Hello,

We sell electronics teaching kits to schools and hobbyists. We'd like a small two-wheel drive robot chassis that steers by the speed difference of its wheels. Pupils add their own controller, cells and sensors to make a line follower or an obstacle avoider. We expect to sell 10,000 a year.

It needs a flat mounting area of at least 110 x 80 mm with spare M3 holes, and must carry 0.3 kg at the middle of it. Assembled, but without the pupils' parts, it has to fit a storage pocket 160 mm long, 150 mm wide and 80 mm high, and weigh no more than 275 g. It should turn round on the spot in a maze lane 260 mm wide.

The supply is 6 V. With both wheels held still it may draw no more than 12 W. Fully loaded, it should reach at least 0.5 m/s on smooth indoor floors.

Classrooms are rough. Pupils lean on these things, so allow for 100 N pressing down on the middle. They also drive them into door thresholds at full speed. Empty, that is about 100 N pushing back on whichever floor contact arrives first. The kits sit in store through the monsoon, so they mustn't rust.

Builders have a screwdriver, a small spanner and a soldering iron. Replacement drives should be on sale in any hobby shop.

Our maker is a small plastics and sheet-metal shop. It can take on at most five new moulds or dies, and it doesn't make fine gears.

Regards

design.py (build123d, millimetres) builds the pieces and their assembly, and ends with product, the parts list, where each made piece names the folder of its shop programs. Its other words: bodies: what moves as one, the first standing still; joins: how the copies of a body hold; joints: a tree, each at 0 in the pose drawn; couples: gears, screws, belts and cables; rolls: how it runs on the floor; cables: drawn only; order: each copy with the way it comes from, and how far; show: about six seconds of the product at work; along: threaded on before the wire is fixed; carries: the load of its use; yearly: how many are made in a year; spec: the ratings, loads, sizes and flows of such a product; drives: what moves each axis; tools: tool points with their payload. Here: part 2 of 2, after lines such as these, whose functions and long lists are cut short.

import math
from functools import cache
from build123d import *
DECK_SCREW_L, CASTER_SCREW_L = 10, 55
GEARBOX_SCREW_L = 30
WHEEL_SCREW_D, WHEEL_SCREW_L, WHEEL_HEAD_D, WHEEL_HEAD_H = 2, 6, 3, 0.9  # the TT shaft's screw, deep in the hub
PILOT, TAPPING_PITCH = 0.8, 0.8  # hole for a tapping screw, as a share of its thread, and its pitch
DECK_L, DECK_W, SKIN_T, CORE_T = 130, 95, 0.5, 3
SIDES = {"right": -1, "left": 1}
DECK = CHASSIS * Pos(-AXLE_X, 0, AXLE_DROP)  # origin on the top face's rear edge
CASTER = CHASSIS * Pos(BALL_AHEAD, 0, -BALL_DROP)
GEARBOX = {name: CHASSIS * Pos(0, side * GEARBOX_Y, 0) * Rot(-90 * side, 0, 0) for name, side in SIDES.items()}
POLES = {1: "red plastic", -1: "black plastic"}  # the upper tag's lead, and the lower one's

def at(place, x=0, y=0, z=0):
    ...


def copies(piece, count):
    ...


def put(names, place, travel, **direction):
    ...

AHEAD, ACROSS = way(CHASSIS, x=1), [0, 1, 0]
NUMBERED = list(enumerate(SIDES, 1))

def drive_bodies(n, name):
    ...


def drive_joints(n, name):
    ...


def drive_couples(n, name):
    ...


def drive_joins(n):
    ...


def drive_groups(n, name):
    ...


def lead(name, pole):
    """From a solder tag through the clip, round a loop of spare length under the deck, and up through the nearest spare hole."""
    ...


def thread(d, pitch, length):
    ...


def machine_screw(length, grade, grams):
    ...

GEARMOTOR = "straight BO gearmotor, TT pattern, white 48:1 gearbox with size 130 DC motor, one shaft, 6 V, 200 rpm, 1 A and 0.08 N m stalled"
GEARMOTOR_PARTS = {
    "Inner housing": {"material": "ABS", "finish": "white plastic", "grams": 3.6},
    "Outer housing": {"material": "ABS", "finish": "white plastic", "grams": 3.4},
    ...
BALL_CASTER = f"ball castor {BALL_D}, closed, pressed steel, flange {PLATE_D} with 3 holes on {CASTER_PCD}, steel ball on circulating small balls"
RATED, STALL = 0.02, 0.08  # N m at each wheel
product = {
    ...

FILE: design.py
    "pieces": {
        "Deck core": {"folder": "deck_core", "material": "LDPE", "finish": "#575459 plastic"},
        "Deck skin": {"folder": "deck_skin", "material": "aluminium 3003-H14", "finish": "#e9e8ec paint"},
        "Clamp": {"folder": "clamp", "material": "steel DC01", "finish": "zinc steel"},
        "Wheel": {"folder": "wheel", "material": "ABS", "finish": "#ee5057 plastic"},
        "Tyre": {"folder": "tyre", "material": "rubber NR", "finish": "black rubber"},
        "Caster cover": {"folder": "caster_cover", "material": "PP", "finish": "#dc3c52 plastic"},
        "Caster tube": {"folder": "caster_tube", "material": "aluminium 6063-T5", "finish": "steel"},  # left bare
        **{piece: {"bought": GEARMOTOR, **data} for piece, data in GEARMOTOR_PARTS.items()},
        "Caster plate": {"bought": BALL_CASTER, "material": "steel", "finish": "zinc steel", "grams": 4.4},
        "Caster cup": {"bought": BALL_CASTER, "material": "steel", "finish": "zinc steel", "grams": 5},
        "Caster ball": {"bought": BALL_CASTER, "material": "bearing steel", "finish": "chrome", "grams": 7.1},
        "Lead clip": {"bought": "self-adhesive nylon cable clip, 10 x 10, for two leads of 1.3 mm", "material": "nylon", "finish": "white plastic", "grams": 0.2},
        "Deck screw": machine_screw(DECK_SCREW_L, 4.8, 0.7),
        "Gearbox screw": machine_screw(GEARBOX_SCREW_L, 4.8, 1.6),
        "Caster screw": machine_screw(CASTER_SCREW_L, 8.8, 2.7),
        "Wheel screw": {"bought": f"tapping screw {WHEEL_SCREW_D} x {WHEEL_SCREW_L}, miniature pan head {WHEEL_HEAD_D} across, cross recess", "material": "steel", "finish": "zinc steel", "grams": 0.15,
                        "threads": thread(WHEEL_SCREW_D, -TAPPING_PITCH, WHEEL_SCREW_L)},
        "Deck nut": {"bought": "ISO10511 M3"},  # self-locking
        "Gearbox washer": {"bought": "ISO7089 M3"},  # spreads the nut's load on the ABS
        "Gearbox nut": {"bought": "ISO10511 M3"},  # self-locking; set one flat past snug, which gives 220 N and 11 MPa under the washer
        "Caster washer": {"bought": "ISO7089 M3"},  # spreads the nut's load on the deck's soft core
        "Caster nut": {"bought": "ISO10511 M3"},  # self-locking; tightened until snug, to spare the core
    },
    "bodies": {"chassis": ["Deck core-1"], **drive_bodies(*NUMBERED[0]), **drive_bodies(*NUMBERED[1]), "caster ball": ["Caster ball-1"]},
    "joins": [["Deck skin-1", "Deck core-1", "glue"], ["Deck skin-2", "Deck core-1", "glue"],  # the stock panel's own bond, by a hot adhesive film
              ["Caster cover-1", "Caster cup-1", "snap"], *(join for n, _ in NUMBERED for join in drive_joins(n))],
    "joints": [*(joint for side in NUMBERED for joint in drive_joints(*side)),
               {"name": "caster ball", "type": "ball", "on": "chassis", "moves": "caster ball", "at": at(CASTER), "axis": ACROSS}],
    "couples": [couple for side in NUMBERED for couple in drive_couples(*side)],
    # At 6 V the gearmotor runs 200 rpm free, or 0.71 m/s, and stalls with 0.08 N m at 1 A; a quarter of that torque is its rating, at 0.37 A.
    # Rated, both push with 1.2 N, of which rolling under payload takes 0.6; a start at stall torque lifts the nose, so the buyer's driver ramps.
    "drives": [{"joint": f"{name} wheel", "by": [f"Motor can-{n}", f"Motor rotor-{n}"], "rated": RATED, "peak": STALL, "speed": 1200} for n, name in NUMBERED],
    "rolls": {"along": [1, 0, 0], "wheels": [["right wheel", "Tyre-1"], ["left wheel", "Tyre-2"], ["caster ball.turn", "Caster ball-1"]]},  # the ball rolls any way
    "tools": [{"on": "Deck skin-2", "at": at(DECK, DECK_L / 2), "payload_kg": 0.3}],
    "carries": [{"on": ["Deck skin-2"], "newtons": 3}],
    # One rail: 6 V, 2 A with both motors stalled, from the buyer's cells, 2.5 A fuse, switch and dual H-bridge, which the kit doesn't hold.
    # Right motor: bridge A, by a red and a black lead to its screw terminals. Left motor: bridge B, by the same.
    # The leads' ends wait in the spare holes; drawn up, the loops give 70 mm of lead above the deck, which reaches every board hole.
    # Red goes to each motor's upper tag, so one polarity drives both wheels forward.
    # The fuse guards the cells against a short. A PTC in each bridge output (holds 0.4 A, trips at 0.8 A) cuts off a stalled motor.
    # There is no brake, encoder, sensor or fan; the switch lies in the cells' positive lead, and stops both drives.
    "cables": [lead(name, pole) for name in SIDES for pole in POLES],
    "order": [
        *(group for side in NUMBERED for group in drive_groups(*side)),
        {"group": "caster", "steps": [
            {"put": ["Caster cup-1", "Caster ball-1", "Caster plate-1"]}]},
        {"group": "stock panel", "steps": [  # its layers come bonded from the panel mill, and the deck is cut from it in one
            {"put": ["Deck core-1"]}, put(["Deck skin-1"], DECK, 10, z=-1), put(["Deck skin-2"], DECK, 10, z=1)]},
        {"put": ["@stock panel"]},
        *(put([f"@{name} gearmotor"], DECK, 20, z=-1) for name in SIDES),
        put(copies("Deck screw", 4), DECK, 15, z=1),
        put(copies("Deck nut", 4), DECK, 30, z=-1),
        put(copies("Lead clip", 2), DECK, 30, z=-1),
        put(["Caster tube-1"], DECK, 15, z=-1),  # stood on the upturned deck
        put(["@caster"], DECK, 15, z=-1),
        put(copies("Caster screw", 3), CASTER, 60, z=-1),
        put(copies("Caster washer", 3), DECK, 10, z=1),
        put(copies("Caster nut", 3), DECK, 10, z=1),
        put(["Caster cover-1"], CASTER, 15, z=-1),
        *(put([f"@{name} road wheel"], GEARBOX[name], 15, z=1) for name in SIDES),
        *(put([f"Wheel screw-{n}"], GEARBOX[name], 15, z=1) for n, name in NUMBERED),
    ],
    "show": [{"move": {"roll": 320}, "seconds": 2}, {"move": {"roll": -110}, "seconds": 2.5}, {"move": {"roll": 0}, "seconds": 1.5}],
    "spec": {"grams": 245, "volts": 6, "watts": 12,
             "loads": [{"on": "Deck skin-2", "newtons": 100, "way": [0, 0, -1], "at": at(DECK, DECK_L / 2)},
                       {"on": "Caster cup-1", "newtons": 150, "way": [-1, 0, 0], "at": at(CASTER)},  # a threshold at full speed, laden; it pulls the front screw with 270 N
                       *({"joint": f"{name} wheel", "newton_metres": STALL} for name in SIDES)]},
}
